**Background**

A firm rents automated guided vehicles to warehouses. Its vehicles change sites often, cross worn floors and are handled by staff who don't know them. It needs a steering drive wheel unit: one module under the vehicle that carries a share of the load on a single sprung wheel, and drives, steers and brakes that wheel.

**Goals**

- Carry 300 kg on the wheel.
- Reach 1.3 m/s, and push with 550 N continuously.
- Give peaks of 180 N m at the wheel and 330 N m about the steering axis, to free a jammed wheel.
- Steer at least 120° each way, at 100°/s.
- At full load and steady speed, follow bumps and dips of 4 mm.
- Hold 140 N m at the wheel without power. One person must be able to release the brake by hand with no more than 80 N.
- Be exchanged on site within 30 minutes with hand tools. A worn wheel must be exchangeable in the firm's workshop without a press.

**Constraints**

- Vehicle interface: locating rim 162 mm in diameter and 4.5 mm high; eight M8 screws from above on a 194 mm circle.
- Mounting face at most 320 mm above the floor; nothing more than 60 mm above that face.
- Turning parts within a 460 mm circle, and at least 25 mm off the floor, the wheel excepted.
- Mass at most 40 kg.
- Supply 48 V for the drives, whose motors are rated 1,400 W together, and 24 V for controls. The drive electronics stay in the vehicle.
- Indoor use, 16 hours a day, with dust and damp from floor scrubbers.
- The brake must apply when power fails, as ISO 3691-4 asks.
- 300 units a year, at a making cost of no more than 3,000 dollars each.

---

**What the wheel, springs and steering must bear**

- Floor load: (300 + 32 kg) × 9.81 = 3.3 kN.
- Starting: 180 N m at a radius of 100 mm is 1.8 kN at the floor, so the tyre needs a grip of 1.8 / 3.3 = 0.55.
- Turning on the spot: about 0.8 × 3.3 kN × 58 mm / 4 = 38 N m. The 330 N m peak for a jammed wheel therefore sizes the steering gears.

**Fitting the drive inside the circle**

1. **The traction motor lies along the axle.** An upright motor with bevel gears would stand above the deck. At 144 mm long it breaks the 60 mm limit. A gearless hub motor with a 65 mm gap radius and 40 mm length gives about 42 N m at 40 kPa of gap shear, against 180 N m.

2. **The brake sits on the opposite side from the motor.** The arm's outer face is 58 mm from the steering axis. Motor and brake in line would reach 58 + 144 + 52 = 254 mm, beyond the 230 mm radius. A shaft through the wheel joins them instead, and the sweep is about 410 mm.

3. **The wheel is 200 mm in diameter.** The arms have a 70 mm radius at the hub and clear the floor by 30 mm. A 180 mm wheel would leave 20 mm.

**Turning under the vehicle**

4. **One ring is chassis mount, gear and bearing.** Its single row of 36 balls, 10 mm each, has four-point contact on a 150 mm circle, so it takes load and tilting both ways. Peak push tilts it with 1.8 kN × 0.264 m = 475 N m, or 4 × 475 / (0.15 × 36) = 350 N on the worst ball; the payload adds about 80 N. Two separate bearings would need more height.

5. **The steering servo stands beside the wheel.** A bought 400 W servo and 35:1 reducer drive a 26-tooth pinion round 110 teeth.
   - Rated: 1.27 × 148 × 0.9 = 170 N m, at 3,000 / 148 = 20.3 rpm, or 122°/s.
   - Peak: 330 / 0.110 = 3.0 kN at the teeth, 3.2 kN with its radial part. The pinion overhangs, so the reducer has tapered roller bearings rated for that.
   - A geared absolute encoder reads the ring itself. Limit sensors and a solid stop lie beyond ±140°.

6. **The cables twist; there is no slip ring.** One for the motor phases would take several hundred dollars of the cost aim. Nine leads rise through the ring's centre and twist over 410 mm: 140° / 0.41 m = 341° a metre. They are torsion cables for 360°.

**Keeping the wheel on a bad floor**

7. **Two arms swing on a 20 mm pin, with a strut beside each far end.** Vertical guide columns could bind under the floor push. The struts act at twice the wheel's distance from the hinge, which halves their force: 3.06 kN on the springs is about 780 N each. The springs give 590 to 965 N, so full load rides near mid-stroke, with 5 mm each way at the wheel.

8. **Polyurethane buffers help to take the torque reaction.** Peak torque adds or takes 390 N a strut. At full bump a strut can carry 965 + 800 = 1,765 N, which means about 2 × 2 × 1,765 N = 7 kN at the wheel. The upper 18 mm shaft then bends at the block's face with 1,765 × 28 mm, or 86 MPa, and reaches 78 MPa at the inner circlip's groove, before the notch effect. A notch factor of 4 makes that 312 MPa; quenched and tempered 42CrMo4 bears about 500 MPa in alternating bending.

9. **Arms and deck are aluminium 6061.** Together they hold about 1.7 dm³. Steel would add 1.7 × 5.15 = 9 kg and bring the unit to 41 kg.

**A 21:1 gear inside the rim**

10. **Stepped planets drive an internal gear.** Planets on fixed axes in one step would need 84 / 21 = 4 sun teeth. Two meshes, 12:54 and 18:84, give 21:1.
    - Rated: 3.2 × 21 × 0.94 = 63 N m, or 630 N at the floor; 3,000 / 21 = 143 rpm is 1.5 m/s.
    - Peak: 180 / 3 / 0.042 = 1.4 kN at each planet pinion. Sun and planets are case-hardened, the internal gear is 42CrMo4; all run in grease.
    - The two wheel bearings, rated 28 kN each, share 3.3 kN, or about 7 kN at full bump.

11. **The wheel slides off by hand.** Its bearings are pressed into the rim, but have 0.02 mm of play on the standing side plates. Rim, internal gear, planets and bearings come off together, because the planets reach out to 121 mm and can't pass the bearing's 110 mm bore.

12. **The tyre is natural rubber.** Polyurethane wears longer, but can fall below the needed grip of 0.55 on damp floors.

**Stopping without power**

13. **The brake acts before the gears.** Six springs press with 370 N on both faces of a disc: 370 × 2 × 0.33 × 0.033 = 8 N m, times 21 is 168 N m. On the wheel itself the brake would need all of that torque.

14. **A stirrup pulls the armature back.** At full pull the springs give about 420 N. The shoes rock on heels 11 mm from the bolts, and the hand pulls 75 mm from the heels: 420 × 11 / 75 = 62 N. The washers stand 1 mm off the armature, so lining wear doesn't take up the release too soon.

**Making 300 a year**

Most pieces are cut from stock, which avoids the cost of casting patterns.

- Slewing rings: turned from 42CrMo4 tube, hardened at the raceway and ground; the outer one is hobbed.
- Deck, arms, strut block, hinge bracket: milled 6061. Both arms share one outline.
- Hub plates: turned 7075, bored on the mill for planets and sleeves.
- Pinion, planets, sun shaft: hobbed 16MnCr5, case-hardened, ground where they fit.
- Internal gear: turned and broached 42CrMo4. The rim is reamed through its own gear, so six pins fit both.
- Rim: turned C45. The tyre is cured on it, in a mould whose segments draw outward.
- Motor housing: sawn from a 6063 extrusion. Its tie-screw passages are 5.8 mm, to allow for the extrusion's scatter. Flange, shield and cap are turned and milled.
- Shafts, pins, strut parts, sleeves and small brake parts: turned bar; the strut glands and pistons are bronze.
- Brake flange and magnet: turned steel. Armature: laser-cut and ground.
- Release: stirrup bent from rod, milled shoes brazed on.
- Cable guide and anchor: laser-cut stainless. Encoder gear: hobbed acetal. Traction encoder: an FR4 board of our own. Springs: coiled.
- Bought: servo, reducer, absolute encoder, motor stator and rotor, coupling, bearings, seals, buffers, brake coil and disc, sensors, cables and plugs.

**Assembly and service**

1. Fill the slewing ring with balls through its plug hole.
2. Build the hub on the motor plate. Mesh all gears in the open, then slide on the brake plate and fill with grease.
3. Add arms, lower shaft, motor and brake.
4. Fit strut block, hinge bracket and steering drive to the deck, then the slewing ring, which covers some of the screws. The pinion goes on from above by hand.
5. Hang the arms on the hinge pin, and fit struts and cables.

On site, eight screws, nine plugs and the tie on the vehicle frame free the unit.

**Check against the brief**

- 300 kg: met by the springs near mid-stroke, 780 N of 965 N a strut. Not shown for the tyre, whose flattening and heating under 3.3 kN must be worked out.
- Speed: met by calculation, 1.5 m/s. Push: not shown, 630 N before rolling resistance and seal drag, which must be worked out; if they exceed 80 N, the hub needs a higher ratio, up to 24:1 for 1.3 m/s.
- Peaks of 180 and 330 N m: tooth forces are 1.4 and 3.0 kN, root and flank stresses still to be calculated; the motors' short overload and the tyre's grip on damp floors are to be tested.
- Steering: met, ±140° at 122°/s.
- Floor, 4 mm: met while rolling freely, 5 mm each way, if the springs are shimmed to within 5 % (39 N shifts the wheel by 1 mm). Missed while pushing with 550 N, which adds or takes 390 × 55 / 180 = 119 N a strut, shifts the wheel by 119 × 20 / 375 / 2 = 3.2 mm and leaves under 2 mm one way; at peak torque under 1 mm is left. Before release the struts need about 36 mm of stroke instead of 20, with springs as stiff as now: 4 + 3.2 = 7.2 mm each way at the wheel is 29 mm at the strut, and the buffers take up 3 + 4 mm at its ends. The cylinders must then be 16 mm deeper as well, which asks for 32 mm more between a strut's eyes, less what a shorter spring guide gives back. Still to be worked out are how far the deck rises within the 38 mm that the brief leaves, how the leads between arms and deck then run, and what the shafts bear at full bump. The model still has the 20 mm stroke.
- Holding 140 N m: 168 new and 155 at the 0.6 mm change gap; lining friction to be tested.
- Release, 80 N: met by calculation, 62 N.
- Vehicle interface: met, rim 162 x 4.5 mm, eight M8 threads on 194 mm.
- Mounting height: met, 282 mm. Above the face: met, about 45 mm.
- Circle: met, about 410 mm. Floor clearance: open at rated load, 30 mm less the tyre's flattening. If a new tyre flattens by over 5 mm, or one with the 2.5 mm tread worn off by over 2.5 mm, it needs harder rubber; to be tested.
- Mass: 32 kg estimated, to be weighed.
- Supply: met, 48 V and 1,000 + 400 W; brake and sensors use the 24 V.
- Exchange in 30 minutes: to be tested. Wheel exchange without a press: to be tested; the spare wheel must come with its internal gear, planets and bearings.
- 16-hour duty, dust and damp: to be tested.
- Brake on power failure: met, springs close it.
- Cost: not costed. Stock-cut pieces, bought drives and twisting cables are meant to serve it; prices and machining times must be summed against 3,000 dollars.

Weak spots still open: rim and internal gear are replaced as a pair, which the firm has yet to agree to; nothing locks the steering without power, so the servo needs a holding brake unless the firm can do without; the cables work near their twist limit, and pass it if the unit is forced against its solid stop at 155°, so their free length must grow to 155 / 360 = 0.431 m; and two round dowels under each deck bracket will need fitting on some units, until one of each pair is a flattened pin.

design.py (build123d, millimetres) builds the pieces and their assembly, and ends with product, the parts list, where each made piece names the folder of its shop programs. Its other words: bodies: what moves as one, the first standing still; joins: how the copies of a body hold; joints: a tree, each at 0 in the pose drawn; stops: copies that meet at the end of a range; loops: pins that close a linkage; couples: gears, screws, belts and cables; followers: pushed along until they touch; springs: their two ends; cables: drawn only; order: each copy with the way it comes from, and how far; show: about six seconds of the product at work; stands: false if it is held, hung or bolted down; mounted: what a wall, door or bench holds; bends: pressed aside as the other moves; part_of: the larger machine; carries: the load of its use; yearly: how many are made in a year; spec: the ratings, loads, sizes and flows of such a product; drives: what moves each axis; tools: tool points with their payload; unit: two parts of one bought reducer or screw; tolerances: datums, sizes and fits that matter, by piece. Part 1 of 4:

FILE: design.py
"""AGV steering drive wheel unit: a sprung wheel with its traction motor, hub gears and brake under a geared slewing ring."""
import functools
import math

from build123d import *


# ---- Fits and small sizes used throughout
EDGE = 0.5  # lead-in chamfer
PRESS = 0.03  # interference of a press fit
BEARING_FIT = 0.01  # mean interference of a bearing on a turning shaft, k5
PIN_FIT = 0.02  # a pressed dowel's hole is reamed so much under
SLIP = 0.04  # clearance of a pilot or a plain bearing, off the shaft
PITCH = {3: 0.5, 4: 0.7, 5: 0.8, 6: 1, 8: 1.25}  # ISO metric coarse
CLEAR = {3: 3.4, 4: 4.5, 5: 5.5, 6: 6.6, 8: 9}
CBORE = {3: 6, 4: 8, 5: 9.5, 6: 11, 8: 14}
TAP_DRILL = {3: 2.5, 4: 3.3, 5: 4.2, 6: 5, 8: 6.8}
KEYWAY = {3: (1.8, 1.4), 4: (2.5, 1.8), 5: (3, 2.3)}  # DIN 6885: depth in the shaft, depth in the hub
SHAFT_CLIP = {10: (9.6, 1), 18: (17, 1.2)}  # DIN 471: groove diameter, ring thickness
BORE_CLIP = {26: (27.2, 1.2)}  # DIN 472
CLIP_PLAY = 0.1  # a groove is this much wider than its ring
FLAT_WIDTH, FLAT_DEPTH = 10, 1  # seat of a set screw on a cross shaft

# ---- Deck
DECK_TOP, DECK_T = 250, 12
DECK_UNDER = DECK_TOP - DECK_T
DECK_HALF, DECK_STRUT_END = 132, -134
DECK_CORNER_STRUT, DECK_CORNER_GEAR = 66, 36
DECK_BORE = 106  # takes the inner ring's pilot
DECK_CBORE = {4: 4.5, 5: 5.5, 8: 8}  # counterbore depths
DOWEL_D, DOWEL_L, DOWEL_IN = 6, 16, 8

# ---- Slewing ring
STEER_MODULE, RING_TEETH, PINION_TEETH, STEER_BACKLASH = 2, 110, 26, 0.1
RING_GAP, RING_H, RING_STEP_D, RING_BORE = 2, 30, 211, 152
RING_TEETH_Z, STEER_FACE, STEER_TOOTH_EDGE = 4, 20, 1
RING_RIM_D, RING_RIM_H = 162, 4.5
CHASSIS_PCD, CHASSIS_HOLES, CHASSIS_THREAD, CHASSIS_SINK = 194, 8, 12, 10  # M8
INNER_OD, INNER_BORE, INNER_H, INNER_PILOT_H = 148, 100, 28, 3
INNER_PCD, INNER_SCREWS, INNER_CBORE = 120, 8, 9.5  # M8
RACE_D, RACE_Z, BALL_D, BALLS, BALL_PITCH = 150, 14, 10, 36, 9.984
RACE_ARC, RACE_OFFSET = 5.3, 0.2  # gothic arch for four-point contact
BALL_SPACER_D, BALL_SPACER_T = 9, 3
RACE_SEAL_D, RACE_SEAL_LIP_D, RACE_SEAL_W, RACE_SEAL_Z = 145, 153, 3, 3  # the lip is pressed in by 0.5
TOP_SEAL_D, TOP_SEAL_H = 140, 3.5
TOP_SEAL_FOOT_D, TOP_SEAL_FOOT_H = 137, 2
PLUG_D, PLUG_FROM, PLUG_L, PLUG_PIN_R, PLUG_PIN_D = 11, 50.5, 22, 58, 4
PLUG_RELIEF_R, PLUG_RELIEF_AT = 6, 75.7  # the balls pass the plug unloaded
NIPPLE_AT, NIPPLE_THREAD, GREASE_WAY_D = (-62, 0), 8, 3  # M6, reached from above between the arms of the cable guide
TRACK_R, TRACK_W, TRACK_DEPTH, TRACK_HALF = 87, 14, 5, 154  # groove whose ends trip the limit sensors at 144 degrees and meet the stop pin at 155
NOTCH_W, NOTCH_DEPTH = 14, 3  # mark for the zero sensor
STOP_D, STOP_PROUD, STOP_COLLAR_D, STOP_COLLAR_H, STOP_SOCKET = 12, 6.5, 15, 1.5, (6, 4)  # screwed down on its collar, it bears the drive's 3.8 kN
STOP_THREAD, STOP_PITCH, STOP_L, STOP_RELIEF = 10, 1, 11.5, (8.4, 2)
SENSOR_D, SENSOR_L, SENSOR_GAP, ZERO_SENSOR_R, LIMIT_ANGLE = 12, 24, 1, 101, 15  # M12 x 1
GUIDE_T, GUIDE_PCD, GUIDE_TIP_R, GUIDE_WAIST, GUIDE_HOLE, GUIDE_THREAD = 2, 120, 7.5, 40, 50, 10
GROMMET_OD, GROMMET_BORE, GROMMET_LIP = 61, 42, 4
ANCHOR_T, ANCHOR_W, ANCHOR_END, ANCHOR_H, ANCHOR_TIE_Z, ANCHOR_NOTCH_R = 2, 16, -89, 27, 20, 3  # the leads are tied to it inside the ring
ANCHOR_HOLES = [(-82, 0), (-62, 0)]  # M5

# ---- Steering drive and encoder
STEER_CENTRES, STEER_ANGLE = STEER_MODULE * (RING_TEETH + PINION_TEETH) / 2, 45
FRAME = 60  # servo and reducer
REDUCER_STAGES = (7, 5)
REDUCER_FLANGE_H, REDUCER_BARREL_H, REDUCER_BLOCK_H, REDUCER_SEAM = 10, 23, 36, 14
REDUCER_PILOT, REDUCER_PCD, REDUCER_SHAFT, REDUCER_SHOULDER, REDUCER_SHAFT_END = 40, 52, 16, 5, 29.5  # 60 frame, round output, 4 x M5
REDUCER_BEARING, REDUCER_BEARING_TOP, REDUCER_INPUT_BEARING = (20, 37, 12), 4, (20, 32, 7)  # two 32904 back to back, 17 kN each: the pinion's peak force of 3.2 kN puts 8.5 kN on the first
REDUCER_GEARS_Z, REDUCER_CARRIERS, REDUCER_SPIGOT = -20.2, ((2.5, 6), (2, 4.5)), (53, 3)  # plate and planets of the output stage and of the input stage
REDUCER_L = REDUCER_FLANGE_H + REDUCER_BARREL_H + REDUCER_BLOCK_H
REDUCER_RING_D, REDUCER_KEY_L, REDUCER_KEY_Z = 48, 22, 17
CLAMP_X, CLAMP_SEAT, CLAMP_Z, CLAMP_ACCESS_D = 11.5, 3.5, 11 - REDUCER_L, 8  # M4 across the slit of the input hub
SERVO_L, SERVO_FLANGE_H, SERVO_CAP_H, SERVO_FLAT = 66, 6, 9, 37
SERVO_PILOT, SERVO_PCD, SERVO_SHAFT, SERVO_SHAFT_L = 50, 70, 14, 30  # 60 frame servo flange, 4 x M5
BOX_W, BOX_OUT, BOX_H, BOX_Z, BOX_CABLE_X, BOX_LID, SERVO_SEAM = 28, 14, 18, -65, 5.5, 3, 0.4
PINION_HUB_D, PINION_HUB_H, PINION_FACE, PINION_RECESS_D, PINION_RECESS_H = 35, 13, 21, 24, 9
PINION_WASHER_D, PINION_WASHER_T = 22, 2.5
PINION_PLAY = 0.02  # bore 16 F7 on the reducer's 16 j6 shaft: it slides on by hand, the key drives it, and the end screw clamps it to the shaft's shoulder
ENCODER_FLANGE_D, ENCODER_FLANGE_H, ENCODER_D, ENCODER_L, ENCODER_CABLE_Z = 60, 25, 58, 70, -49
ENCODER_PILOT, ENCODER_PILOT_H, ENCODER_PCD, ENCODER_SHAFT, ENCODER_SHAFT_END = 36, 10, 48, 10, 30  # 58 clamping flange, 3 x M4
ENCODER_HUB_D, ENCODER_HUB_H = 30, 7

# ---- Arms, hinge and struts
TYRE_D, TYRE_W, TYRE_SHOULDER = 200, 58, 5
ARM_HALF, ARM_TILT, ARM_HUB_R, ARM_END_R, ARM_T, ARM_INNER = 130, 6.5, 70, 25, 28, 30
ARM_OUTER = ARM_INNER + ARM_T
ARM_RELIEF_R, ARM_RELIEF = 104, 2.5
ARM_POCKETS, POCKET_W, POCKET_DEPTH = ((72, 58), (102, 39)), 22, 5  # from the axle, length; the walls slope at 45 degrees
ARM_PCD, ARM_SCREWS, ARM_CBORE = 120, 6, 13.7  # M8
ARM_BRAKE_BORE = 40
HINGE_X, HINGE_PIN_D, HINGE_BUSH_OD, HINGE_BUSH_L, HINGE_BUSH_FLANGE = 130, 20, 23, 21.5, 1.5
HINGE_Z = TYRE_D / 2 + ARM_HALF * math.sin(math.radians(ARM_TILT))
BRACKET_W, BRACKET_FRONT, BRACKET_LIP, BRACKET_BOSS_R = 56.8, 58, 12, 20
BRACKET_THROAT, BRACKET_THROAT_R = (87, 190), 42  # hollow over the tyre
BRACKET_SCREWS = [(x, y) for x in (82, 120) for y in (-18, 18)]
BRACKET_DOWELS = [(70, 0), (100, 0)]
BRACKET_THREAD = 18
BLOCK_X, BLOCK_L, BLOCK_W, BLOCK_H, BLOCK_BORE_Z, BLOCK_EDGE = -112, 38, 124, 35, -20, 1.5
BLOCK_SCREWS = [(BLOCK_X + x, y) for x in (-13, 13) for y in (-52, 0, 52)]
BLOCK_DOWELS = [(BLOCK_X + 13, y) for y in (-26, 26)]
BLOCK_THREAD = 14
STRUT_Y, STRUT_SHAFT_D, LOWER_SHAFT_D, STRUT_SHAFT_HALF = 90, 18, 20, 114
ARM_SPACER_D, ARM_SPACER_HALF = 40, ARM_INNER - 0.05  # the hub sets the arms apart, not the spacer
EYE_D, EYE_BORE, EYE_END, EYE_ROUND, EYE_PLAY = 40, 20, 14, 8, 0.1
LOWER_SEAT, UPPER_SEAT = 12.5, 17  # spring seats, from the middle of each eye
BARREL_D, BARREL_MOUTH, ROD_D, SPRING_GUIDE_L = 28, 71.5, 15, 29.5
ROD_FOOT_D = 16
EYE_ACCESS_D = 11  # the piston screw and its key go in through the top of the upper eye
CYLINDER_BORE, CYLINDER_DEPTH, VENT_D, VENT_Z = 22, 57.5, 2, -29
GLAND_THREAD, GLAND_PITCH, GLAND_L, GLAND_SLOT = 24, 1, 12, (2.5, 2)
PISTON_L, PISTON_PILOT, PISTON_THREAD = 7, 2, 13
SPRING_OD, SPRING_WIRE, SPRING_COILS = 40, 5, 8
SPRING_FREE = 136  # 590 to 965 N a strut: the rated 300 kg ride near the middle of the stroke
# Peak drive or brake torque adds or takes 390 N a strut. Polyurethane buffers take what the spring doesn't, and leave 1.6 mm of stroke one way and 2.3 the other.
REBOUND_BUFFER, REBOUND_SQUEEZED = (14.5, 20, 12), 9  # bore, outside, free length; it grips the rod, and takes 590 N when the wheel hangs free
BUMP_BUFFER = (15, 22.5, 13)  # pushed into the cylinder; it meets the piston 3.7 before the stroke ends, and rises to 800 N

# ---- Hub; heights are taken outward from the middle of the wheel
# It is filled with 70 g of synthetic gear grease, NLGI 00, and closed by four lip seals and two plugs
RIM_D, RIM_HALF = 158, 31
GROOVES, GROOVE_DEPTH, GROOVE_FLOOR, GROOVE_FROM, GROOVE_SWEEP, TREAD_LINE = 32, 2.5, 0.8, 6, 8, 1
HUB_MODULE, SUN_TEETH, WHEEL_TEETH, PLANET_TEETH, ANNULUS_TEETH, SUN_SHIFT, HUB_BACKLASH = 1, 12, 54, 18, 84, 0.4, 0.06
PLANETS, PLANET_R = 3, HUB_MODULE * (SUN_TEETH + WHEEL_TEETH) / 2
HUB_BEARING, HUB_BEARING_Z, HUB_BEARING_PLAY = (110, 140, 16), 7.5, 0.02  # 61822: the turning outer ring is pressed in, N7; the standing inner ring slides on, g6, so that the plates go in and come out by hand
HUB_SEAL, HUB_SEAL_Z = (135, 150, 7), 24
PLATE_FACE, PLATE_MOUTH, PLATE_CUP_D, PLATE_SHOULDER_D, PLATE_PILOT_D = ARM_INNER + ARM_RELIEF, 8.5, 96, 118, 95
MOTOR_PLATE_FLOOR, MOTOR_PLATE_END, BRAKE_PLATE_FLOOR, BRAKE_PLATE_END = 11.5, 37.5, 22, 41.5
NEEDLE, NEEDLE_SEAT, SHIM = (10, 14, 10), 11.5, (10, 16, 1)  # HK1010 and DIN 988
SLEEVE_R, SLEEVE_D, SLEEVE_IN, SLEEVE_CBORE, SLEEVE_THREAD = 34.5, 10, 3, 6.5, 12.5  # M6
SLEEVE_LEAD = 10.5  # the sleeves clock the brake plate before the planets' journals reach its needles
FILLER_PCD, FILLER_D, FILLER_PITCH, FILLER_THREAD, FILLER_RING = 76, 10, 1, 10, (10, 14, 1)  # DIN 908 plugs, to fill above and to drain below, behind the motor
RIM_WEB_D, RIM_WEB_TOP = 124, 3
ANNULUS_D, ANNULUS_TOP, ANNULUS_RELIEF, ANNULUS_PIN_PCD, ANNULUS_PINS = 94, 21, 0.5, 132, 6
GEAR_PIN = (4, 14)  # caught between the wheel bearings; its hole goes through, for a punch
ANNULUS_PLAY = 0.1  # it passes the bearing's seat freely, and its pins centre it
# The rim's pin holes are drilled and reamed through its own gear, on a mandrel that centres the teeth to the bearing seats; both are then washed, and stay a pair
ANNULUS_PIN_START, ANNULUS_PIN_OFFSET = 30, 10  # the first pin stands off the even pattern and goes in first, so the gear goes back only as it was reamed
PLANET_WHEEL_TOP, PLANET_WHEEL_FACE, PLANET_HUB_D, PLANET_SEAT_D, PLANET_PLAY = 2, 8.5, 26, 12, 0.1
PLANET_KEY_PLAY = 0.1  # an indexing fixture times each wheel to its pinion within 0.01 as it is pressed on; the fit carries 65 N m and the key only backs it up
# The sun floats between the planets and so shares the load: its shaft tilts in the tail bearing, and the coupling's spider steadies its other end
SUN_D, SUN_FROM, SUN_TO, SUN_END, HUB_TOOTH_EDGE = 10, -8, 3, 87.5, 0.6
SUN_SEAL, SUN_SEAL_Z, SUN_LAND_FROM, SUN_PASSAGE_D, COUPLING_ROOM_D = (15, 26, 7), 23, 20, 20, 34
TAIL_BEARING, TAIL_BEARING_Z, TAIL_PASSAGE_D, TAIL_SEAL = (10, 26, 8), 24.5, 22, (10, 26, 7)  # 6000
COUPLING_D, COUPLING_L, COUPLING_HUB_L, SPIDER_T, SPIDER_BORE, JAW_R = 30, 35, 11, 10, 10.5, 8  # jaw coupling size 14
COUPLING_BORE, COUPLING_FROM, COUPLING_STUB, COUPLING_KEY_L, COUPLING_SCREW_Z = 14, 34, 12, 10, 6  # M4 over the key
COUPLING_TO = COUPLING_FROM + COUPLING_L

# ---- Traction motor; heights from the far arm's outer face
FLANGE_SQUARE, FLANGE_CORNER_D, FLANGE_T, MOTOR_PCD, MOTOR_THREAD = 122, 154, 12, 132, 15
HOUSING_L, HOUSING_R, SHIELD_T = 102, 58, 7
LOBE_ROOT, LOBE_TIP, LOBE_SHOULDER, LOBE_FOOT = (57.2, 9.5), (70, 11.5), (67, 21), (49.5, 30.2)  # along and across the diagonal
FIN_GROOVE_R, FIN_GROOVES = 0.8, (2, 4)  # on a lobe's crest and on its flank
TIE_R, TIE_ANGLE = 64, 59.5  # M5
TIE_PASSAGE_D = 5.8  # ISO 273 coarse, as the housing's holes are extruded
MOTOR_PILOT_H, SPIGOT_H, SPIGOT_PLAY, HOUSING_FRONT_BORE, HOUSING_REAR_BORE = 3, 4, 0.1, 96, 101
STATOR_D, STATOR_BORE, STATOR_L, STATOR_Z, WINDING_H, AIR_GAP = 100, 60, 50, 29, 11, 0.6  # 20 mm stay free behind the windings for the cable's cores
STATOR_FIT, STATOR_GROOVE = 0.1, (6.2, 2)  # shrunk in with the housing at 150 C, and still tight 80 K over the room; an M6 screw stands in the groove
ROTOR_SEAT_D, ROTOR_COLLAR_D, ROTOR_COLLAR_H, SHAFT_SHOULDER_D = 24, 28, 3, 21
FRONT_BEARING, FRONT_BEARING_Z, FRONT_BOSS_D, FRONT_PASSAGE_D = (17, 40, 12), 13, 50, 32  # 6203
REAR_BEARING, REAR_BEARING_Z, REAR_BOSS_D, REAR_PASSAGE_D, WAVE_H = (15, 35, 11), 104, 45, 28, 1.7  # 6202
HOLDER_D, HOLDER_L, HOLDER_STUB, SENSE_MAGNET = 12, 9, (6, 8), (6, 3)  # aluminium keeps the steel shaft out of the magnet's field
SHAFT_END = REAR_BEARING_Z + REAR_BEARING[2]
CAP_D, CAP_H, CAP_ROUND = 76, 23, 4
CAP_BORE, CAP_WALL, CAP_PILOT_H, CAP_PCD, CAP_CBORE, CAP_THREAD = 60, 3, 2, 68, 8, 7  # M3
BOARD_D, BOARD_T, BOARD_PCD, BOARD_SPACER, BOARD_THREAD = 56, 1.6, 46, 4, 6  # M3
POWER_GLAND, POWER_GLAND_Z, SIGNAL_GLAND, SIGNAL_GLAND_Z, GLAND_SEAT = (20, 24, 24, 13, 7, 29), 98, (12, 14, 19, 6, 6, 18), 11, 2  # thread, spanner, height, cable, shank, spot face
HOUSING_END = FLANGE_T + HOUSING_L
SHIELD_END = HOUSING_END + SHIELD_T

# ---- Brake; heights from the near arm's outer face
BRAKE_D, BRAKE_FLANGE_T, BRAKE_PCD = 102, 16, 90  # M5
BRAKE_BORE, BRAKE_PILOT_H, BRAKE_CBORE, BRAKE_ARM_THREAD = 32, 3, 10, 11.5
DISC_D, DISC_T, ARMATURE_D, ARMATURE_BORE, ARMATURE_T, BRAKE_GAP = 77, 7, 101, 26, 5, 0.3  # the disc is changed at a gap of 0.6
BRAKE_HUB_TEETH, BRAKE_HUB_Z, BRAKE_HUB_L = 20, 10, 16
BRAKE_SPACER_D, BRAKE_SPACER_PLAY = 8, 0.15
MAGNET_T, MAGNET_EDGE, MAGNET_FLAT, LEDGE_Z, LEDGE_END, LEDGE_CORNER = 24, 1.5, 41, 10, -15, 3.5
MAGNET_BOSS_D, MAGNET_BOSS_H, MAGNET_DISH_D, MAGNET_DISH_H, MAGNET_FACE_PCD, MAGNET_THREAD = 60, 0.5, 36, 0.6, 49, 6  # M4
RIB_PITCH, RIB_GROOVE_W, RIB_GROOVE_H, SCALLOP_R, SCALLOP_H = 7, 2.5, 1.7, 10, 3
COIL_ID, COIL_OD, COIL_DEPTH, MAGNET_RECESS_D, MAGNET_RECESS_H = 56, 76, 17, 26, 6
BRAKE_SPRINGS, BRAKE_SPRING_PCD, BRAKE_SPRING_POCKET = 6, 37, 7.5
BRAKE_SPRING_OD, BRAKE_SPRING_WIRE, BRAKE_SPRING_COILS, BRAKE_SPRING_FITTED, BRAKE_SPRING_FREE = 7, 1.2, 7, 15, 19  # 370 N in all, for 8 N m
LEAD_SLOT, LEAD_SLOT_W, LEAD_SLOT_H = ((-12, -55), (13, -30.5)), 6, 10  # the lead is potted in it with the coil
BAND_T, BAND_W, BAND_Z = 1.2, 18, 13
RELEASE_X = 47
RELEASE_PLAY = 1  # between washers and armature: a worn brake fails to open long before it fails to hold
RELEASE_WASHER, RELEASE_NOTCH = (4.3, 8, 0.5), 6.5
RELEASE_SPRING_OD, RELEASE_SPRING_WIRE, RELEASE_SPRING_COILS, RELEASE_SPRING_FREE = 6, 0.6, 3, 9  # 7 N each return the stirrup; they pass the armature and stand on the magnet
STIRRUP_D, STIRRUP_LEG, STIRRUP_BEND_R, STIRRUP_BOW_R = 5, 34, 13, 55
SHOE_W, SHOE_T, SHOE_HEEL, SHOE_NECK, SHOE_TOE, SHOE_TOE_W, SHOE_SOCKET = 10, 9, 11, 9, 16, 7, 8
SHOE_WINDOW, SHOE_WINDOW_R, PIVOT_D = (5, 9), 1.6, 7
BOSS_D, BOSS_H, BOSS_SADDLE = 8, 10.5, 6.5
SOLDER_GAP = 0.1
ARMATURE_Z = BRAKE_FLANGE_T + DISC_T
MAGNET_Z = ARMATURE_Z + ARMATURE_T + BRAKE_GAP
RELEASE_Z = ARMATURE_Z - RELEASE_PLAY
RELEASE_SPRING_FITTED, RELEASE_PULL = round(MAGNET_Z - RELEASE_Z, 2), RELEASE_PLAY + BRAKE_GAP
STIRRUP_BEND = math.degrees(math.acos((RELEASE_X - STIRRUP_BEND_R) / (STIRRUP_BOW_R - STIRRUP_BEND_R)))
STIRRUP_TOP = STIRRUP_LEG + STIRRUP_BOW_R - (STIRRUP_BOW_R - STIRRUP_BEND_R) * math.sin(math.radians(STIRRUP_BEND))

# ---- Harness
BUNDLE_D = 26
# Each lead's diameter, and its place across the bundle
LEADS = {"traction": (POWER_GLAND[3], 0, 6.4), "traction encoder": (SIGNAL_GLAND[3], -9.3, 3.2), "steering": (8, 8.2, -3), "steering encoder": (7, 2.8, -8.8), "brake": (5, -9.6, -3), "angle encoder": (5, 9.1, 4.7),
         "sensor 1": (4, -6.5, -7.5), "sensor 2": (4, -2.7, -5.5), "sensor 3": (4, 0, -2.2)}
TRACTION_PLUG, M12_PLUG, M8_PLUG = (36, 58, 29), (20, 55, 12), (12.5, 43, 8)  # diameter, length, nose
PLUG_NUT_L, PLUG_WELL, FAN_L, FAN_SPREAD = 10, 20, 70, 3.4  # behind the last tie the leads fan out to their plugs
CORE_D, CORE_OFFSET, CORE_RING_R = 4.5, 2.8, 34  # the three phases lie in a ring behind the windings
TIE_W, TIE_T = 3.6, 1.2
TIED_BRAKE_LEAD, TIED_SERVO_LEADS = (-5.1, 0, LEADS["brake"][0]), ((6.6, 0.5, LEADS["steering"][0]), (2, -5.8, LEADS["steering encoder"][0]))  # beside the stirrup's wire: x, y, diameter


def polar(r, angle):
    return (r * math.cos(math.radians(angle)), r * math.sin(math.radians(angle)))


def circle_of(pcd, count, start=0):
    return [polar(pcd / 2, start + 360 * k / count) for k in range(count)]


# ---- Places that follow from the sizes
AXLE_X = HINGE_X - polar(ARM_HALF, ARM_TILT)[0]
LOWER_EYE = (HINGE_X - polar(2 * ARM_HALF, ARM_TILT)[0], HINGE_Z - polar(2 * ARM_HALF, ARM_TILT)[1])
UPPER_EYE = (BLOCK_X, DECK_UNDER + BLOCK_BORE_Z)
STRUT_L = math.dist(LOWER_EYE, UPPER_EYE)
STRUT_LEAN = math.degrees(math.atan2(UPPER_EYE[0] - LOWER_EYE[0], UPPER_EYE[1] - LOWER_EYE[1]))
STRUT_STROKE = STRUT_L - BARREL_MOUTH - LOWER_SEAT - SPRING_GUIDE_L
SPRING_FITTED = round(STRUT_L - LOWER_SEAT - UPPER_SEAT, 2)
PISTON_Z = round(STRUT_L - BARREL_MOUTH + GLAND_L + REBOUND_SQUEEZED, 2)
REDUCER_AT, ENCODER_AT = polar(STEER_CENTRES, -STEER_ANGLE), polar(STEER_CENTRES, STEER_ANGLE)
SENSORS_AT = [polar(TRACK_R, -90 - LIMIT_ANGLE), polar(ZERO_SENSOR_R, -90), polar(TRACK_R, -90 + LIMIT_ANGLE)]
STOP_AT = polar(TRACK_R, -90)
INNER_HOLES = circle_of(INNER_PCD, INNER_SCREWS, 180 / INNER_SCREWS)
GUIDE_HOLES = circle_of(GUIDE_PCD, 4, 45)
REDUCER_HOLES = [(REDUCER_AT[0] + x, REDUCER_AT[1] + y) for x, y in circle_of(REDUCER_PCD, 4)]
ENCODER_HOLES = [(ENCODER_AT[0] + x, ENCODER_AT[1] + y) for x, y in circle_of(ENCODER_PCD, 3, STEER_ANGLE)]
ARM_HOLES = circle_of(ARM_PCD, ARM_SCREWS, 90)
MOTOR_HOLES, TIE_HOLES = circle_of(MOTOR_PCD, 4, 45), circle_of(2 * TIE_R, 4, TIE_ANGLE)
CAP_HOLES, BOARD_HOLES = circle_of(CAP_PCD, 3, 60), circle_of(BOARD_PCD, 3, 60)
BRAKE_HOLES, BRAKE_FOOT_HOLES = circle_of(BRAKE_PCD, 3, 90), circle_of(BRAKE_PCD, 3, 30)
BRAKE_SPRING_HOLES, MAGNET_FACE_HOLES = circle_of(BRAKE_SPRING_PCD, BRAKE_SPRINGS), circle_of(MAGNET_FACE_PCD, 3, 90)
RELEASE_HOLES = [(-RELEASE_X, 0), (RELEASE_X, 0)]
NEEDLE_HOLES, SLEEVE_HOLES = circle_of(2 * PLANET_R, PLANETS), circle_of(2 * SLEEVE_R, PLANETS, 180 / PLANETS)
ANNULUS_HOLES = [polar(ANNULUS_PIN_PCD / 2, ANNULUS_PIN_START + ANNULUS_PIN_OFFSET), *circle_of(ANNULUS_PIN_PCD, ANNULUS_PINS, ANNULUS_PIN_START)[1:]]
FILLER_HOLES = circle_of(FILLER_PCD, 2, 90)
TAIL_END, STATOR_SCREW_Z = TAIL_BEARING_Z + TAIL_BEARING[2], STATOR_Z + STATOR_L / 2
PLANET_TOP = BRAKE_PLATE_FLOOR - SHIM[2] - PLANET_PLAY
PLANET_FOOT = -MOTOR_PLATE_FLOOR + SHIM[2] + PLANET_PLAY
PLANET_KEY_Z = (PLANET_FOOT + PLANET_WHEEL_TOP) / 2
SUN_KEY_Z, MOTOR_KEY_Z = -COUPLING_FROM - COUPLING_HUB_L / 2, COUPLING_TO - COUPLING_HUB_L / 2 - ARM_OUTER
BRAKE_KEY_Z = ARM_OUTER + BRAKE_HUB_Z + BRAKE_HUB_L / 2
STRUT_CLIP_Z = (STRUT_Y - EYE_D / 2 - EYE_PLAY, STRUT_Y + EYE_D / 2 + EYE_PLAY)
UP = (Align.CENTER, Align.CENTER, Align.MIN)
DOWN = (Align.CENTER, Align.CENTER, Align.MAX)
FLIP = Rot(180, 0, 0)


# ---- Sketches and features that several pieces share
def half_section(*corners):
    """Half a turned section. A corner is (diameter, z), or (diameter, z, chamfer); a negative chamfer is a radius."""
    with BuildSketch(Plane.XZ) as section:
        Polygon(*[(c[0] / 2, c[1]) for c in corners], align=None)
        for d, z, size in (c for c in corners if len(c) == 3):
            corner = section.vertices().sort_by_distance((d / 2, z, 0))[0]
            chamfer(corner, size) if size > 0 else fillet(corner, -size)
    return section.sketch


def ring_section(bore, outside, z0, z1, edge=EDGE):
    return half_section((bore, z0, edge), (outside, z0, edge), (outside, z1, edge), (bore, z1, edge))


def rod_section(d, z0, z1, edge=EDGE):
    return half_section((0, z0), (d, z0, edge), (d, z1, edge), (0, z1))


def tooth_flank(module, teeth, shift, backlash, radii):
    """Half the angle that an involute tooth of 20 degrees covers at each radius."""
    pressure = math.radians(20)
    base = module * teeth / 2 * math.cos(pressure)
    involute = lambda a: math.tan(a) - a
    half = (math.pi / 2 + 2 * shift * math.tan(pressure) - backlash / module) / teeth + involute(pressure)
    return [math.degrees(half - involute(math.acos(min(base / r, 1)))) for r in radii]


def gear_sketch(z, module, teeth, shift=0, backlash=0, addendum=1, dedendum=1.25):
    """The outline of a spur gear at height z, with a tooth on +x."""
    pitch = module * teeth / 2
    root, tip = pitch + module * (shift - dedendum), pitch + module * (shift + addendum)
    foot = max(root, pitch * math.cos(math.radians(20)))
    radii = (foot, (foot + tip) / 2, tip)
    half = tooth_flank(module, teeth, shift, backlash, radii)
    edges, step = [], 360 / teeth
    for a in (k * step for k in range(teeth)):
        for side in (-1, 1):
            edges.append(Edge.make_three_point_arc(*[polar(r, a + side * h) for r, h in zip(radii, half)]))
            if foot > root:
                edges.append(Edge.make_line(polar(root, a + side * half[0]), polar(foot, a + side * half[0])))
        edges.append(Edge.make_three_point_arc(*[polar(tip, a + side * half[2]) for side in (-1, 0, 1)]))
        edges.append(Edge.make_three_point_arc(*[polar(root, a + b) for b in (half[0], step / 2, step - half[0])]))
    with BuildSketch(Plane.XY.offset(z)) as gear:
        make_face(edges)
    return gear.sketch


def gear_blank(module, teeth, z0, z1, edges, shift=0):
    """The section of a gear before its teeth are cut, with a chamfer at the lower and the upper end where edges has one."""
    tip = module * (teeth + 2 + 2 * shift) + 0.02
    return half_section((0, z0), *[(tip, z, edge) if edge else (tip, z) for z, edge in zip((z0, z1), edges)], (0, z1))


def drill_section(d, depth):
    return half_section((0, 0), (d, 0), (d, -depth), (0, -depth - d / 2 / math.tan(math.radians(59))))


def pilot_depth(size, depth):
    return depth + 2 * PITCH[size]


@functools.cache
def blind_hole(d, depth):
    """A drilled hole with its point, down from z = 0."""
    with BuildPart() as hole:
        revolve(drill_section(d, depth), Axis.Z)
    return hole.part


@functools.cache
def tapped_hole(size, depth):
    """A blind thread, down from z = 0, and its tap drill."""
    with BuildPart() as hole:
        Cylinder(size / 2, depth, align=DOWN)
        add(blind_hole(TAP_DRILL[size], pilot_depth(size, depth)))
    return hole.part


def at(points, z):
    return [(x, y, z) for x, y in points]


def under(points, z):
    """Places for holes that go up into a face that looks down."""
    return [Pos(x, y, z) * FLIP for x, y in points]


def around(angle):
    return Rot(0, 0, angle)


def sideways(r, z, angle=0):
    """A plane at radius r that looks outward; its x runs up the shaft."""
    return Plane(origin=(*polar(r, angle), z), x_dir=(0, 0, 1), z_dir=(*polar(1, angle), 0))


def key_seat(d, width, z):
    return sideways(d / 2 - KEYWAY[width][0], z)


def shaft_keyway(d, width, length, z):
    with BuildSketch(key_seat(d, width, z)) as keyway:
        SlotOverall(length, width)
    return keyway.sketch


def keyed_bore(d, width, z, play=0):
    with BuildSketch(Plane.XY.offset(z)) as keyway:
        Rectangle(d / 2 + KEYWAY[width][1], width + play, align=(Align.MIN, Align.CENTER))
    return keyway.sketch


def shaft_groove(d, z, way=1):
    """The groove of a circlip that bears on the face at z and lies toward way."""
    floor, t = SHAFT_CLIP[d]
    far = z + way * (t + CLIP_PLAY)
    return half_section((floor, z), (d + 1, z), (d + 1, far), (floor, far))


def bore_groove(d, z, way=1):
    floor, t = BORE_CLIP[d]
    far = z + way * (t + CLIP_PLAY)
    return half_section((d - 1, z), (floor, z), (floor, far), (d - 1, far))


def screw_flat(d):
    with BuildSketch(sideways(d / 2 - FLAT_DEPTH, 0)) as flat:
        Rectangle(FLAT_WIDTH, d)
    return flat.sketch


# ---- Slewing ring
def raceway(z, side):
    """The gothic arch of the outer (side 1) or inner (side -1) raceway."""
    r = RACE_D / 2 - side * RACE_OFFSET
    with BuildSketch(Plane.XZ) as arch:
        with Locations((r, z + RACE_OFFSET)):
            Circle(RACE_ARC)
        with Locations((r, z - RACE_OFFSET)):
            Circle(RACE_ARC, mode=Mode.INTERSECT)
    return arch.sketch


def track_sketch():
    with BuildSketch() as track:
        with BuildLine():
            path = CenterArc((0, 0), TRACK_R, -90 - TRACK_HALF, 2 * TRACK_HALF)
        SlotArc(path, TRACK_W)
    return track.sketch


def make_ring_gear():
    top = RING_H + RING_RIM_H
    with BuildPart() as ring:
        extrude(gear_sketch(RING_TEETH_Z, STEER_MODULE, RING_TEETH, backlash=STEER_BACKLASH), STEER_FACE)
        revolve(gear_blank(STEER_MODULE, RING_TEETH, RING_TEETH_Z, RING_TEETH_Z + STEER_FACE, (0, STEER_TOOTH_EDGE)), Axis.Z, mode=Mode.INTERSECT)
        revolve(half_section((0, 0), (RING_STEP_D, 0, EDGE), (RING_STEP_D, RING_H, EDGE), (RING_RIM_D, RING_H), (RING_RIM_D, top, EDGE), (0, top)), Axis.Z)
        revolve(half_section((0, 0), (RING_BORE + 2, 0), (RING_BORE, 1), (RING_BORE, top - 1), (RING_BORE + 2, top), (0, top)), Axis.Z, mode=Mode.SUBTRACT)
        revolve(raceway(RACE_Z - RING_GAP, 1), Axis.Z, mode=Mode.SUBTRACT)
        with Locations(*at(circle_of(CHASSIS_PCD, CHASSIS_HOLES), RING_H)):
            add(tapped_hole(8, CHASSIS_THREAD), mode=Mode.SUBTRACT)
            Cone(0, CHASSIS_SINK / 2, CHASSIS_SINK / 2, align=DOWN, mode=Mode.SUBTRACT)
        extrude(track_sketch(), TRACK_DEPTH, dir=(0, 0, 1), mode=Mode.SUBTRACT)
        with Locations((0, -ZERO_SENSOR_R, 0)):
            Box(NOTCH_W, 2 * (ZERO_SENSOR_R - TRACK_R), NOTCH_DEPTH, align=UP, mode=Mode.SUBTRACT)
    return ring.part


def make_inner_ring():
    pilot, ledge = DECK_BORE - SLIP, INNER_H - TOP_SEAL_H
    with BuildPart() as ring:
        revolve(half_section((INNER_BORE, -INNER_PILOT_H, EDGE), (pilot, -INNER_PILOT_H, EDGE), (pilot, 0), (INNER_OD, 0, EDGE), (INNER_OD, ledge, EDGE), (TOP_SEAL_D, ledge), (TOP_SEAL_D, INNER_H, 0.3), (INNER_BORE, INNER_H, EDGE)), Axis.Z)
        revolve(raceway(RACE_Z, -1), Axis.Z, mode=Mode.SUBTRACT)
        for d, z, width in ((RACE_SEAL_D, RACE_SEAL_Z, RACE_SEAL_W), (TOP_SEAL_FOOT_D, ledge, TOP_SEAL_FOOT_H)):
            revolve(half_section((d, z), (RACE_D, z), (RACE_D, z + width), (d, z + width)), Axis.Z, mode=Mode.SUBTRACT)
        with Locations(*at(INNER_HOLES, INNER_H)):
            CounterBoreHole(CLEAR[8] / 2, CBORE[8] / 2, INNER_CBORE)
            Cone(0, CBORE[8] / 2 + EDGE, CBORE[8] / 2 + EDGE, align=DOWN, mode=Mode.SUBTRACT)
        with Locations(*at(GUIDE_HOLES, INNER_H)):
            add(tapped_hole(5, GUIDE_THREAD), mode=Mode.SUBTRACT)
        with Locations(sideways(0, RACE_Z)):  # the balls go in here
            Cylinder(PLUG_D / 2, RACE_D, align=UP, mode=Mode.SUBTRACT)
        with Locations((PLUG_PIN_R, 0)):
            Hole((PLUG_PIN_D - PIN_FIT) / 2)
        with Locations((*NIPPLE_AT, INNER_H)):  # grease goes down from the nipple and turns out to the balls
            add(tapped_hole(6, NIPPLE_THREAD), mode=Mode.SUBTRACT)
            add(blind_hole(GREASE_WAY_D, INNER_H - RACE_Z + GREASE_WAY_D), mode=Mode.SUBTRACT)
        with Locations(sideways(INNER_OD / 2, RACE_Z, 180)):
            add(blind_hole(GREASE_WAY_D, INNER_OD / 2 + NIPPLE_AT[0] + GREASE_WAY_D), mode=Mode.SUBTRACT)
    return ring.part


def make_loading_plug():
    with BuildPart() as plug:
        revolve(rod_section(PLUG_D - SLIP, 0, PLUG_L, 0.2), Axis.Z)
        with Locations((0, 0, PLUG_RELIEF_AT - PLUG_FROM)):
            Cylinder(PLUG_RELIEF_R, 2 * PLUG_D, rotation=(90, 0, 0), mode=Mode.SUBTRACT)
        with Locations(sideways(0, PLUG_PIN_R - PLUG_FROM)):
            Hole(PLUG_PIN_D / 2)
    return plug.part


def make_ball():
    with BuildPart() as ball:
        Sphere(BALL_D / 2)
    return ball.part


def make_ball_spacer():
    with BuildPart() as spacer:
        revolve(ring_section(2, BALL_SPACER_D, -BALL_SPACER_T / 2, BALL_SPACER_T / 2, 0.3), Axis.Z)
    return spacer.part


def make_raceway_seal():
    with BuildPart() as seal:
        revolve(half_section((RACE_SEAL_D, 0), (INNER_OD, 0), (RACE_SEAL_LIP_D, 1.2), (RACE_SEAL_LIP_D, 1.8), (INNER_OD, RACE_SEAL_W), (RACE_SEAL_D, RACE_SEAL_W)), Axis.Z)
    return seal.part


def make_top_seal():
    """Drawn as fitted: its foot is stretched 2 % into the inner ring's groove, and its lip runs in the ring gear's bore."""
    with BuildPart() as seal:
        revolve(half_section((TOP_SEAL_FOOT_D, 0), (INNER_OD, 0), (RACE_SEAL_LIP_D, TOP_SEAL_H - 1), (RACE_SEAL_LIP_D, TOP_SEAL_H), (TOP_SEAL_D + 1, TOP_SEAL_H), (TOP_SEAL_D, TOP_SEAL_FOOT_H), (TOP_SEAL_FOOT_D, TOP_SEAL_FOOT_H)), Axis.Z)
    return seal.part


def make_stop_pin():
    (neck, relief), (key, depth) = STOP_RELIEF, STOP_SOCKET
    with BuildPart() as pin:
        revolve(half_section((0, -STOP_L), (STOP_THREAD, -STOP_L, 0.7), (STOP_THREAD, -relief), (neck, -relief), (neck, 0), (STOP_COLLAR_D, 0), (STOP_COLLAR_D, STOP_COLLAR_H), (STOP_D, STOP_COLLAR_H), (STOP_D, STOP_PROUD, EDGE), (0, STOP_PROUD)), Axis.Z)
        with Locations((0, 0, STOP_PROUD)):
            add(blind_hole(key, depth + 0.5), mode=Mode.SUBTRACT)
        extrude(socket(key, STOP_PROUD), -depth, mode=Mode.SUBTRACT)
    return pin.part


def make_grease_nipple():
    """DIN 3405 A, M6."""
    with BuildPart() as nipple:
        with BuildSketch():
            RegularPolygon(3.5, 6, major_radius=False, rotation=30)
        extrude(amount=3)
        revolve(half_section((0, -5.5), (6, -5.5, 0.6), (6, 0), (0, 0)), Axis.Z)
        revolve(half_section((0, 1.2), (2, 1.2), (6, 3), (0, 3)), Axis.Z, mode=Mode.SUBTRACT)
        with Locations((0, 0, 0.9)):
            Sphere(0.9)  # the ball that closes it
        with Locations((0, 0, -5.5)):
            Cylinder(1.25, 5, align=UP, mode=Mode.SUBTRACT)
    return nipple.part


# ---- Deck and what is fixed to it
def deck_sketch():
    with BuildSketch() as outline:
        with Locations((DECK_STRUT_END, 0)):
            Rectangle(DECK_HALF - DECK_STRUT_END, 2 * DECK_HALF, align=(Align.MIN, Align.CENTER))
        strut_end, gear_end = outline.vertices().group_by(Axis.X)
        fillet(strut_end, DECK_CORNER_STRUT)
        fillet(outline.vertices().group_by(Axis.X)[-1], DECK_CORNER_GEAR)
    return outline.sketch


def make_deck():
    with BuildPart() as deck:
        extrude(deck_sketch(), DECK_T)
        for place, d in (((0, 0), DECK_BORE), (REDUCER_AT, REDUCER_PILOT), (ENCODER_AT, ENCODER_PILOT)):
            with Locations(place):
                Hole(d / 2)
        chamfer(deck.edges().group_by(Axis.Z)[0] + deck.edges().group_by(Axis.Z)[-1], EDGE)
        for points, size in ((BLOCK_SCREWS + BRACKET_SCREWS, 8), (REDUCER_HOLES, 5), (ENCODER_HOLES, 4)):
            with Locations(*at(points, DECK_T)):
                CounterBoreHole(CLEAR[size] / 2, CBORE[size] / 2, DECK_CBORE[size])
        for points, d in ((INNER_HOLES, 8), (SENSORS_AT, SENSOR_D), (BLOCK_DOWELS + BRACKET_DOWELS, DOWEL_D - PIN_FIT), ([STOP_AT], STOP_THREAD), (ANCHOR_HOLES, 5)):
            with Locations(*points):
                Hole(d / 2)
    return deck.part


def guide_sketch():
    tip = Vector(GUIDE_HOLES[0])
    reach = GUIDE_WAIST - GUIDE_TIP_R
    hollow = Vector((tip.length**2 - reach**2) / (2 * (tip.X - reach)), 0)  # centre of the arc that touches two tips
    touch = tip + (hollow - tip).normalized() * GUIDE_TIP_R
    with BuildSketch() as outline:
        with BuildLine():
            for a in range(0, 360, 90):
                turn = lambda x, y: Vector(x, y).rotate(Axis.Z, a)
                ThreePointArc(turn(touch.X, -touch.Y), turn(GUIDE_WAIST, 0), turn(touch.X, touch.Y))
                ThreePointArc(turn(touch.X, touch.Y), polar(tip.length + GUIDE_TIP_R, a + 45), turn(touch.Y, touch.X))
        make_face()
    return outline.sketch


def make_cable_guide():
    with BuildPart() as guide:
        extrude(guide_sketch(), GUIDE_T)
        Hole(GUIDE_HOLE / 2)
        with Locations(*GUIDE_HOLES):
            Hole(CLEAR[5] / 2)
    return guide.part


def make_grommet():
    top, foot = GUIDE_T + GROMMET_LIP, -GROMMET_LIP / 2
    with BuildPart() as grommet:
        revolve(half_section((GROMMET_BORE, foot, -1), (GUIDE_HOLE + 6, foot, -1), (GUIDE_HOLE + 6, 0), (GUIDE_HOLE, 0), (GUIDE_HOLE, GUIDE_T), (GROMMET_OD, GUIDE_T), (GROMMET_OD, top, -3.8), (GROMMET_BORE, top, -3.8)), Axis.Z)
    return grommet.part


def make_cable_anchor():
    """Its foot lies under the deck, at z = 0; its leg stands beside the bundle."""
    face, back = -BUNDLE_D / 2, -BUNDLE_D / 2 - ANCHOR_T
    with BuildPart() as anchor:
        with BuildSketch(Plane.XZ) as side:
            Polygon((ANCHOR_END, -ANCHOR_T), (face, -ANCHOR_T), (face, ANCHOR_H), (back, ANCHOR_H), (back, 0), (ANCHOR_END, 0), align=None)
            for corner, radius in (((face, -ANCHOR_T), 2 * ANCHOR_T), ((back, 0), ANCHOR_T)):
                fillet(side.vertices().sort_by_distance(corner)[0], radius)
        extrude(amount=ANCHOR_W / 2, both=True)
        with Locations(*ANCHOR_HOLES):
            Hole(CLEAR[5] / 2)
        with Locations(*[(face, side * ANCHOR_W / 2, ANCHOR_TIE_Z) for side in (-1, 1)]):  # notches for the tie
            Cylinder(ANCHOR_NOTCH_R, 4 * ANCHOR_T, rotation=(0, 90, 0), mode=Mode.SUBTRACT)
    return anchor.part


def make_strut_block():
    with BuildPart() as block:
        Box(BLOCK_L, BLOCK_W, BLOCK_H, align=DOWN)
        chamfer(block.edges().group_by(Axis.Z)[0], BLOCK_EDGE)
        with Locations(Plane.XZ.shift_origin((0, 0, BLOCK_BORE_Z))):
            Hole(STRUT_SHAFT_D / 2)
        chamfer(block.edges().filter_by(GeomType.CIRCLE), EDGE)
        with Locations(*[(x - BLOCK_X, y) for x, y in BLOCK_SCREWS]):
            add(tapped_hole(8, BLOCK_THREAD), mode=Mode.SUBTRACT)
        with Locations(*[(x - BLOCK_X, y) for x, y in BLOCK_DOWELS]):
            add(blind_hole(DOWEL_D, DOWEL_IN + 1), mode=Mode.SUBTRACT)
        with Locations((0, 0, BLOCK_BORE_Z)):  # set screw
            Cylinder(3, BLOCK_H, align=DOWN, mode=Mode.SUBTRACT)
    return block.part


def bracket_sketch():
    """The bracket's side, about the hinge."""
    top, front = DECK_UNDER - HINGE_Z, BRACKET_FRONT - HINGE_X
    throat = (BRACKET_THROAT[0] - HINGE_X, BRACKET_THROAT[1] - HINGE_Z)
    touch = lambda p, side: polar(BRACKET_BOSS_R, math.degrees(math.atan2(p[1], p[0]) + side * math.acos(BRACKET_BOSS_R / math.hypot(*p))))
    with BuildSketch() as side:
        with BuildLine():
            Polyline(touch((0, top), -1), (0, top), (front, top), (front, top - BRACKET_LIP))
            RadiusArc((front, top - BRACKET_LIP), throat, BRACKET_THROAT_R)
            Line(throat, touch(throat, 1))
            ThreePointArc(touch(throat, 1), (0, -BRACKET_BOSS_R), touch((0, top), -1))
        make_face()
    return side.sketch


def make_hinge_bracket():
    top = DECK_UNDER - HINGE_Z
    seat = lambda x, y: Plane(origin=(x - HINGE_X, top, -y), z_dir=(0, 1, 0))
    with BuildPart() as bracket:
        extrude(bracket_sketch(), BRACKET_W / 2, both=True)
        Hole(HINGE_PIN_D / 2)
        chamfer(bracket.edges().filter_by(GeomType.CIRCLE).filter_by(lambda e: e.is_closed), EDGE)
        with Locations(*[seat(*p) for p in BRACKET_SCREWS]):
            add(tapped_hole(8, BRACKET_THREAD), mode=Mode.SUBTRACT)
        with Locations(*[seat(*p) for p in BRACKET_DOWELS]):
            add(blind_hole(DOWEL_D, DOWEL_IN + 1), mode=Mode.SUBTRACT)
        with Locations(sideways(0, 0, -90)):  # set screw
            Cylinder(3, 2 * BRACKET_BOSS_R, align=UP, mode=Mode.SUBTRACT)
    return bracket.part


def make_sensor():
    with BuildPart() as sensor:
        revolve(half_section((0, 0), (SENSOR_D, 0, 0.6), (SENSOR_D, -SENSOR_L), (SENSOR_D - 2, -SENSOR_L), (SENSOR_D - 2, -SENSOR_L - 2, -1), (0, -SENSOR_L - 2)), Axis.Z)
    return sensor.part


def make_sensor_nut():
    with BuildPart() as nut:
        with BuildSketch():
            RegularPolygon(17 / 2, 6, major_radius=False)
        extrude(amount=4)
        revolve(half_section((SENSOR_D, 0), (20, 0, 1.2), (20, 4, 1.2), (SENSOR_D, 4)), Axis.Z, mode=Mode.INTERSECT)
    return nut.part

# ---- Steering drive
def make_pinion():
    top = PINION_HUB_H + PINION_FACE
    floor, bore = top - PINION_RECESS_H, REDUCER_SHAFT + PINION_PLAY
    with BuildPart() as pinion:
        extrude(gear_sketch(PINION_HUB_H, STEER_MODULE, PINION_TEETH, backlash=STEER_BACKLASH), PINION_FACE)
        revolve(half_section((0, 0), (PINION_HUB_D, 0, EDGE), (PINION_HUB_D, PINION_HUB_H), (0, PINION_HUB_H)), Axis.Z)
        revolve(half_section((0, 0), (bore + 1, 0), (bore, EDGE), (bore, floor), (PINION_RECESS_D, floor), (PINION_RECESS_D, top - EDGE), (PINION_RECESS_D + 1, top), (0, top)), Axis.Z, mode=Mode.SUBTRACT)
        extrude(keyed_bore(REDUCER_SHAFT, 5, 0), top, mode=Mode.SUBTRACT)
    return pinion.part


def make_pinion_washer():
    with BuildPart() as washer:
        revolve(half_section((CLEAR[5], 0), (PINION_WASHER_D, 0), (PINION_WASHER_D, PINION_WASHER_T, EDGE), (CLEAR[5], PINION_WASHER_T)), Axis.Z)
    return washer.part


def make_encoder_gear():
    with BuildPart() as gear:
        extrude(gear_sketch(ENCODER_HUB_H, STEER_MODULE, PINION_TEETH, backlash=STEER_BACKLASH), STEER_FACE)
        revolve(half_section((0, 0), (ENCODER_HUB_D, 0, EDGE), (ENCODER_HUB_D, ENCODER_HUB_H), (0, ENCODER_HUB_H)), Axis.Z)
        Hole(ENCODER_SHAFT / 2)
        chamfer(gear.edges().filter_by(GeomType.CIRCLE).filter_by(lambda e: abs(e.radius - ENCODER_SHAFT / 2) < 0.01 and e.is_closed), EDGE)
        with Locations(sideways(0, ENCODER_HUB_H / 2)):  # set screw
            Cylinder(2, ENCODER_HUB_D, align=UP, mode=Mode.SUBTRACT)
    return gear.part


def make_reducer_flange():
    (journal, seat, width), top = REDUCER_BEARING, REDUCER_BEARING_TOP
    foot, neck, pilot = top - 2 * width, REDUCER_RING_D - 2, REDUCER_PILOT - SLIP
    with BuildPart() as flange:
        revolve(half_section((seat, foot), (neck, foot), (neck, -REDUCER_FLANGE_H), (FRAME, -REDUCER_FLANGE_H, 0.3), (FRAME, 0, 0.3), (pilot, 0), (pilot, top + 0.5, 0.3), (journal + 0.4, top + 0.5), (journal + 0.4, top), (seat, top)), Axis.Z)
        with Locations(*circle_of(REDUCER_PCD, 4)):
            Hole(2.5, REDUCER_FLANGE_H)
        with PolarLocations(FRAME / 2 - 2.5, 8, 22.5):  # the case screws sit in open counterbores
            Cylinder(3.3, 4.5, align=DOWN, mode=Mode.SUBTRACT)
            with Locations((-0.6, 0, -4.5)):
                Cylinder(2.2, 3, align=UP)
    return flange.part


def make_reducer_barrel():
    foot, (spigot, depth) = REDUCER_BLOCK_H - REDUCER_L, REDUCER_SPIGOT
    with BuildPart() as barrel:
        revolve(half_section((REDUCER_RING_D, foot - depth), (spigot, foot - depth), (spigot, foot), (FRAME, foot, 0.3), (FRAME, -REDUCER_FLANGE_H, 0.3), (REDUCER_RING_D, -REDUCER_FLANGE_H)), Axis.Z)
    return barrel.part


def frame_sketch(z, size=FRAME):
    with BuildSketch(Plane.XY.offset(z)) as square:
        Rectangle(size, size)
        chamfer(square.vertices(), 2.5)
    return square.sketch


def clamp_seat(y=CLAMP_SEAT):
    return Plane(origin=(CLAMP_X, y, CLAMP_Z), z_dir=(0, 1, 0))


def make_reducer_block():
    top, (spigot, depth), seat = REDUCER_BLOCK_H - REDUCER_L, REDUCER_SPIGOT, REDUCER_INPUT_BEARING[1]
    with BuildPart() as block:
        extrude(frame_sketch(-REDUCER_L), REDUCER_BLOCK_H)
        chamfer(block.edges().group_by(Axis.Z)[0] + block.edges().group_by(Axis.Z)[-1], 0.4)
        extrude(frame_sketch(top - REDUCER_SEAM), 0.2, both=True, mode=Mode.SUBTRACT)
        extrude(frame_sketch(top - REDUCER_SEAM, FRAME - 0.8), 0.2, both=True)
        revolve(half_section((0, -REDUCER_L), (SERVO_PILOT, -REDUCER_L), (SERVO_PILOT, 4 - REDUCER_L), (38, 4 - REDUCER_L), (38, top - 12), (seat, top - 12), (seat, top - depth), (spigot, top - depth), (spigot, top), (0, top)), Axis.Z, mode=Mode.SUBTRACT)
        with Locations(*under(circle_of(SERVO_PCD, 4, 45), -REDUCER_L)):
            Cylinder(2.5, 12, align=DOWN, mode=Mode.SUBTRACT)
        with Locations(clamp_seat()):  # for the key
            Cylinder(CLAMP_ACCESS_D / 2, FRAME, align=UP, mode=Mode.SUBTRACT)
    return block.part


def make_reducer_cap():
    with BuildPart() as cap:
        revolve(half_section((0, -4), (CLAMP_ACCESS_D, -4, EDGE), (CLAMP_ACCESS_D, 0), (CLAMP_ACCESS_D + 2, 0), (CLAMP_ACCESS_D + 2, 0.8, 0.3), (0, 0.8)), Axis.Z)
    return cap.part


def make_reducer_bearings():
    top = REDUCER_BLOCK_H - REDUCER_L
    with BuildPart() as bearings:
        for (bore, outside, width), z in ((REDUCER_BEARING, REDUCER_BEARING_TOP), (REDUCER_BEARING, REDUCER_BEARING_TOP - REDUCER_BEARING[2]), (REDUCER_INPUT_BEARING, top - 4.5)):
            revolve(ring_section(bore, outside, z - width, z, 0.3), Axis.Z)
    return bearings.part


def reducer_stage(ratio, z):
    """Three planets at their pitch size; their teeth are not drawn."""
    sun = REDUCER_RING_D / (ratio - 1)
    with BuildSketch(Plane.XY.offset(z)) as planets:
        with PolarLocations((REDUCER_RING_D + sun) / 4, 3):
            Circle((REDUCER_RING_D - sun) / 4 - 0.1)
    return planets.sketch


def make_reducer_output():
    (plate, planets), journal, seat = REDUCER_CARRIERS[0], REDUCER_BEARING[0], REDUCER_BEARING_TOP - 2 * REDUCER_BEARING[2]
    carrier = REDUCER_GEARS_Z - plate
    with BuildPart() as output:
        revolve(half_section((0, carrier), (42, carrier), (42, REDUCER_GEARS_Z), (journal + 4, REDUCER_GEARS_Z), (journal + 4, seat), (journal, seat), (journal, REDUCER_SHOULDER), (REDUCER_SHAFT, REDUCER_SHOULDER),
                             (REDUCER_SHAFT, REDUCER_SHAFT_END, EDGE), (0, REDUCER_SHAFT_END)), Axis.Z)
        extrude(reducer_stage(REDUCER_STAGES[1], carrier), -planets)
        extrude(shaft_keyway(REDUCER_SHAFT, 5, REDUCER_KEY_L, REDUCER_KEY_Z), 5, mode=Mode.SUBTRACT)
        with Locations((0, 0, REDUCER_SHAFT_END)):
            Cylinder(2.5, 12, align=DOWN, mode=Mode.SUBTRACT)
    return output.part


def make_reducer_carrier():
    (plate, planets), sun = REDUCER_CARRIERS[1], REDUCER_RING_D / (REDUCER_STAGES[1] - 1)
    top, face = REDUCER_GEARS_Z - REDUCER_CARRIERS[0][0] - 0.1, REDUCER_GEARS_Z - sum(REDUCER_CARRIERS[0]) - 0.3
    with BuildPart() as carrier:
        revolve(half_section((0, top), (sun, top), (sun, face), (42, face), (42, face - plate), (0, face - plate)), Axis.Z)
        extrude(reducer_stage(REDUCER_STAGES[0], face - plate), -planets)
    return carrier.part


def make_reducer_input():
    top, neck = REDUCER_GEARS_Z - sum(REDUCER_CARRIERS[0]) - REDUCER_CARRIERS[1][0] - 0.4, REDUCER_BLOCK_H - REDUCER_L - REDUCER_SPIGOT[1]
    sun, journal = REDUCER_RING_D / (REDUCER_STAGES[0] - 1), REDUCER_INPUT_BEARING[0]
    foot, floor = 5 - REDUCER_L, SERVO_SHAFT_L + 0.5 - REDUCER_L
    with BuildPart() as hub:
        revolve(half_section((0, top), (sun, top), (sun, neck), (journal, neck), (journal, neck - 8.5), (23, neck - 8.5), (23, foot + 12), (32, foot + 12), (32, foot), (SERVO_SHAFT, foot, EDGE), (SERVO_SHAFT, floor), (0, floor)), Axis.Z)
        with Locations((0, 0, foot)):  # slit of the clamp
            Box(20, 1.5, 18, align=(Align.MIN, Align.CENTER, Align.MIN), mode=Mode.SUBTRACT)
        with Locations(clamp_seat()):
            Cylinder(CBORE[4] / 2 - 0.3, FRAME, align=UP, mode=Mode.SUBTRACT)
            Hole(CLEAR[4] / 2, CLAMP_SEAT)
            Hole(2)
    return hub.part


def servo_sketch(z, size):
    with BuildSketch(Plane.XY.offset(z)) as body:
        Rectangle(size, size)
        with GridLocations(SERVO_FLAT + 20, SERVO_FLAT + 20, 2, 2):
            RectangleRounded(20, 20, 5, mode=Mode.SUBTRACT)
    return body.sketch
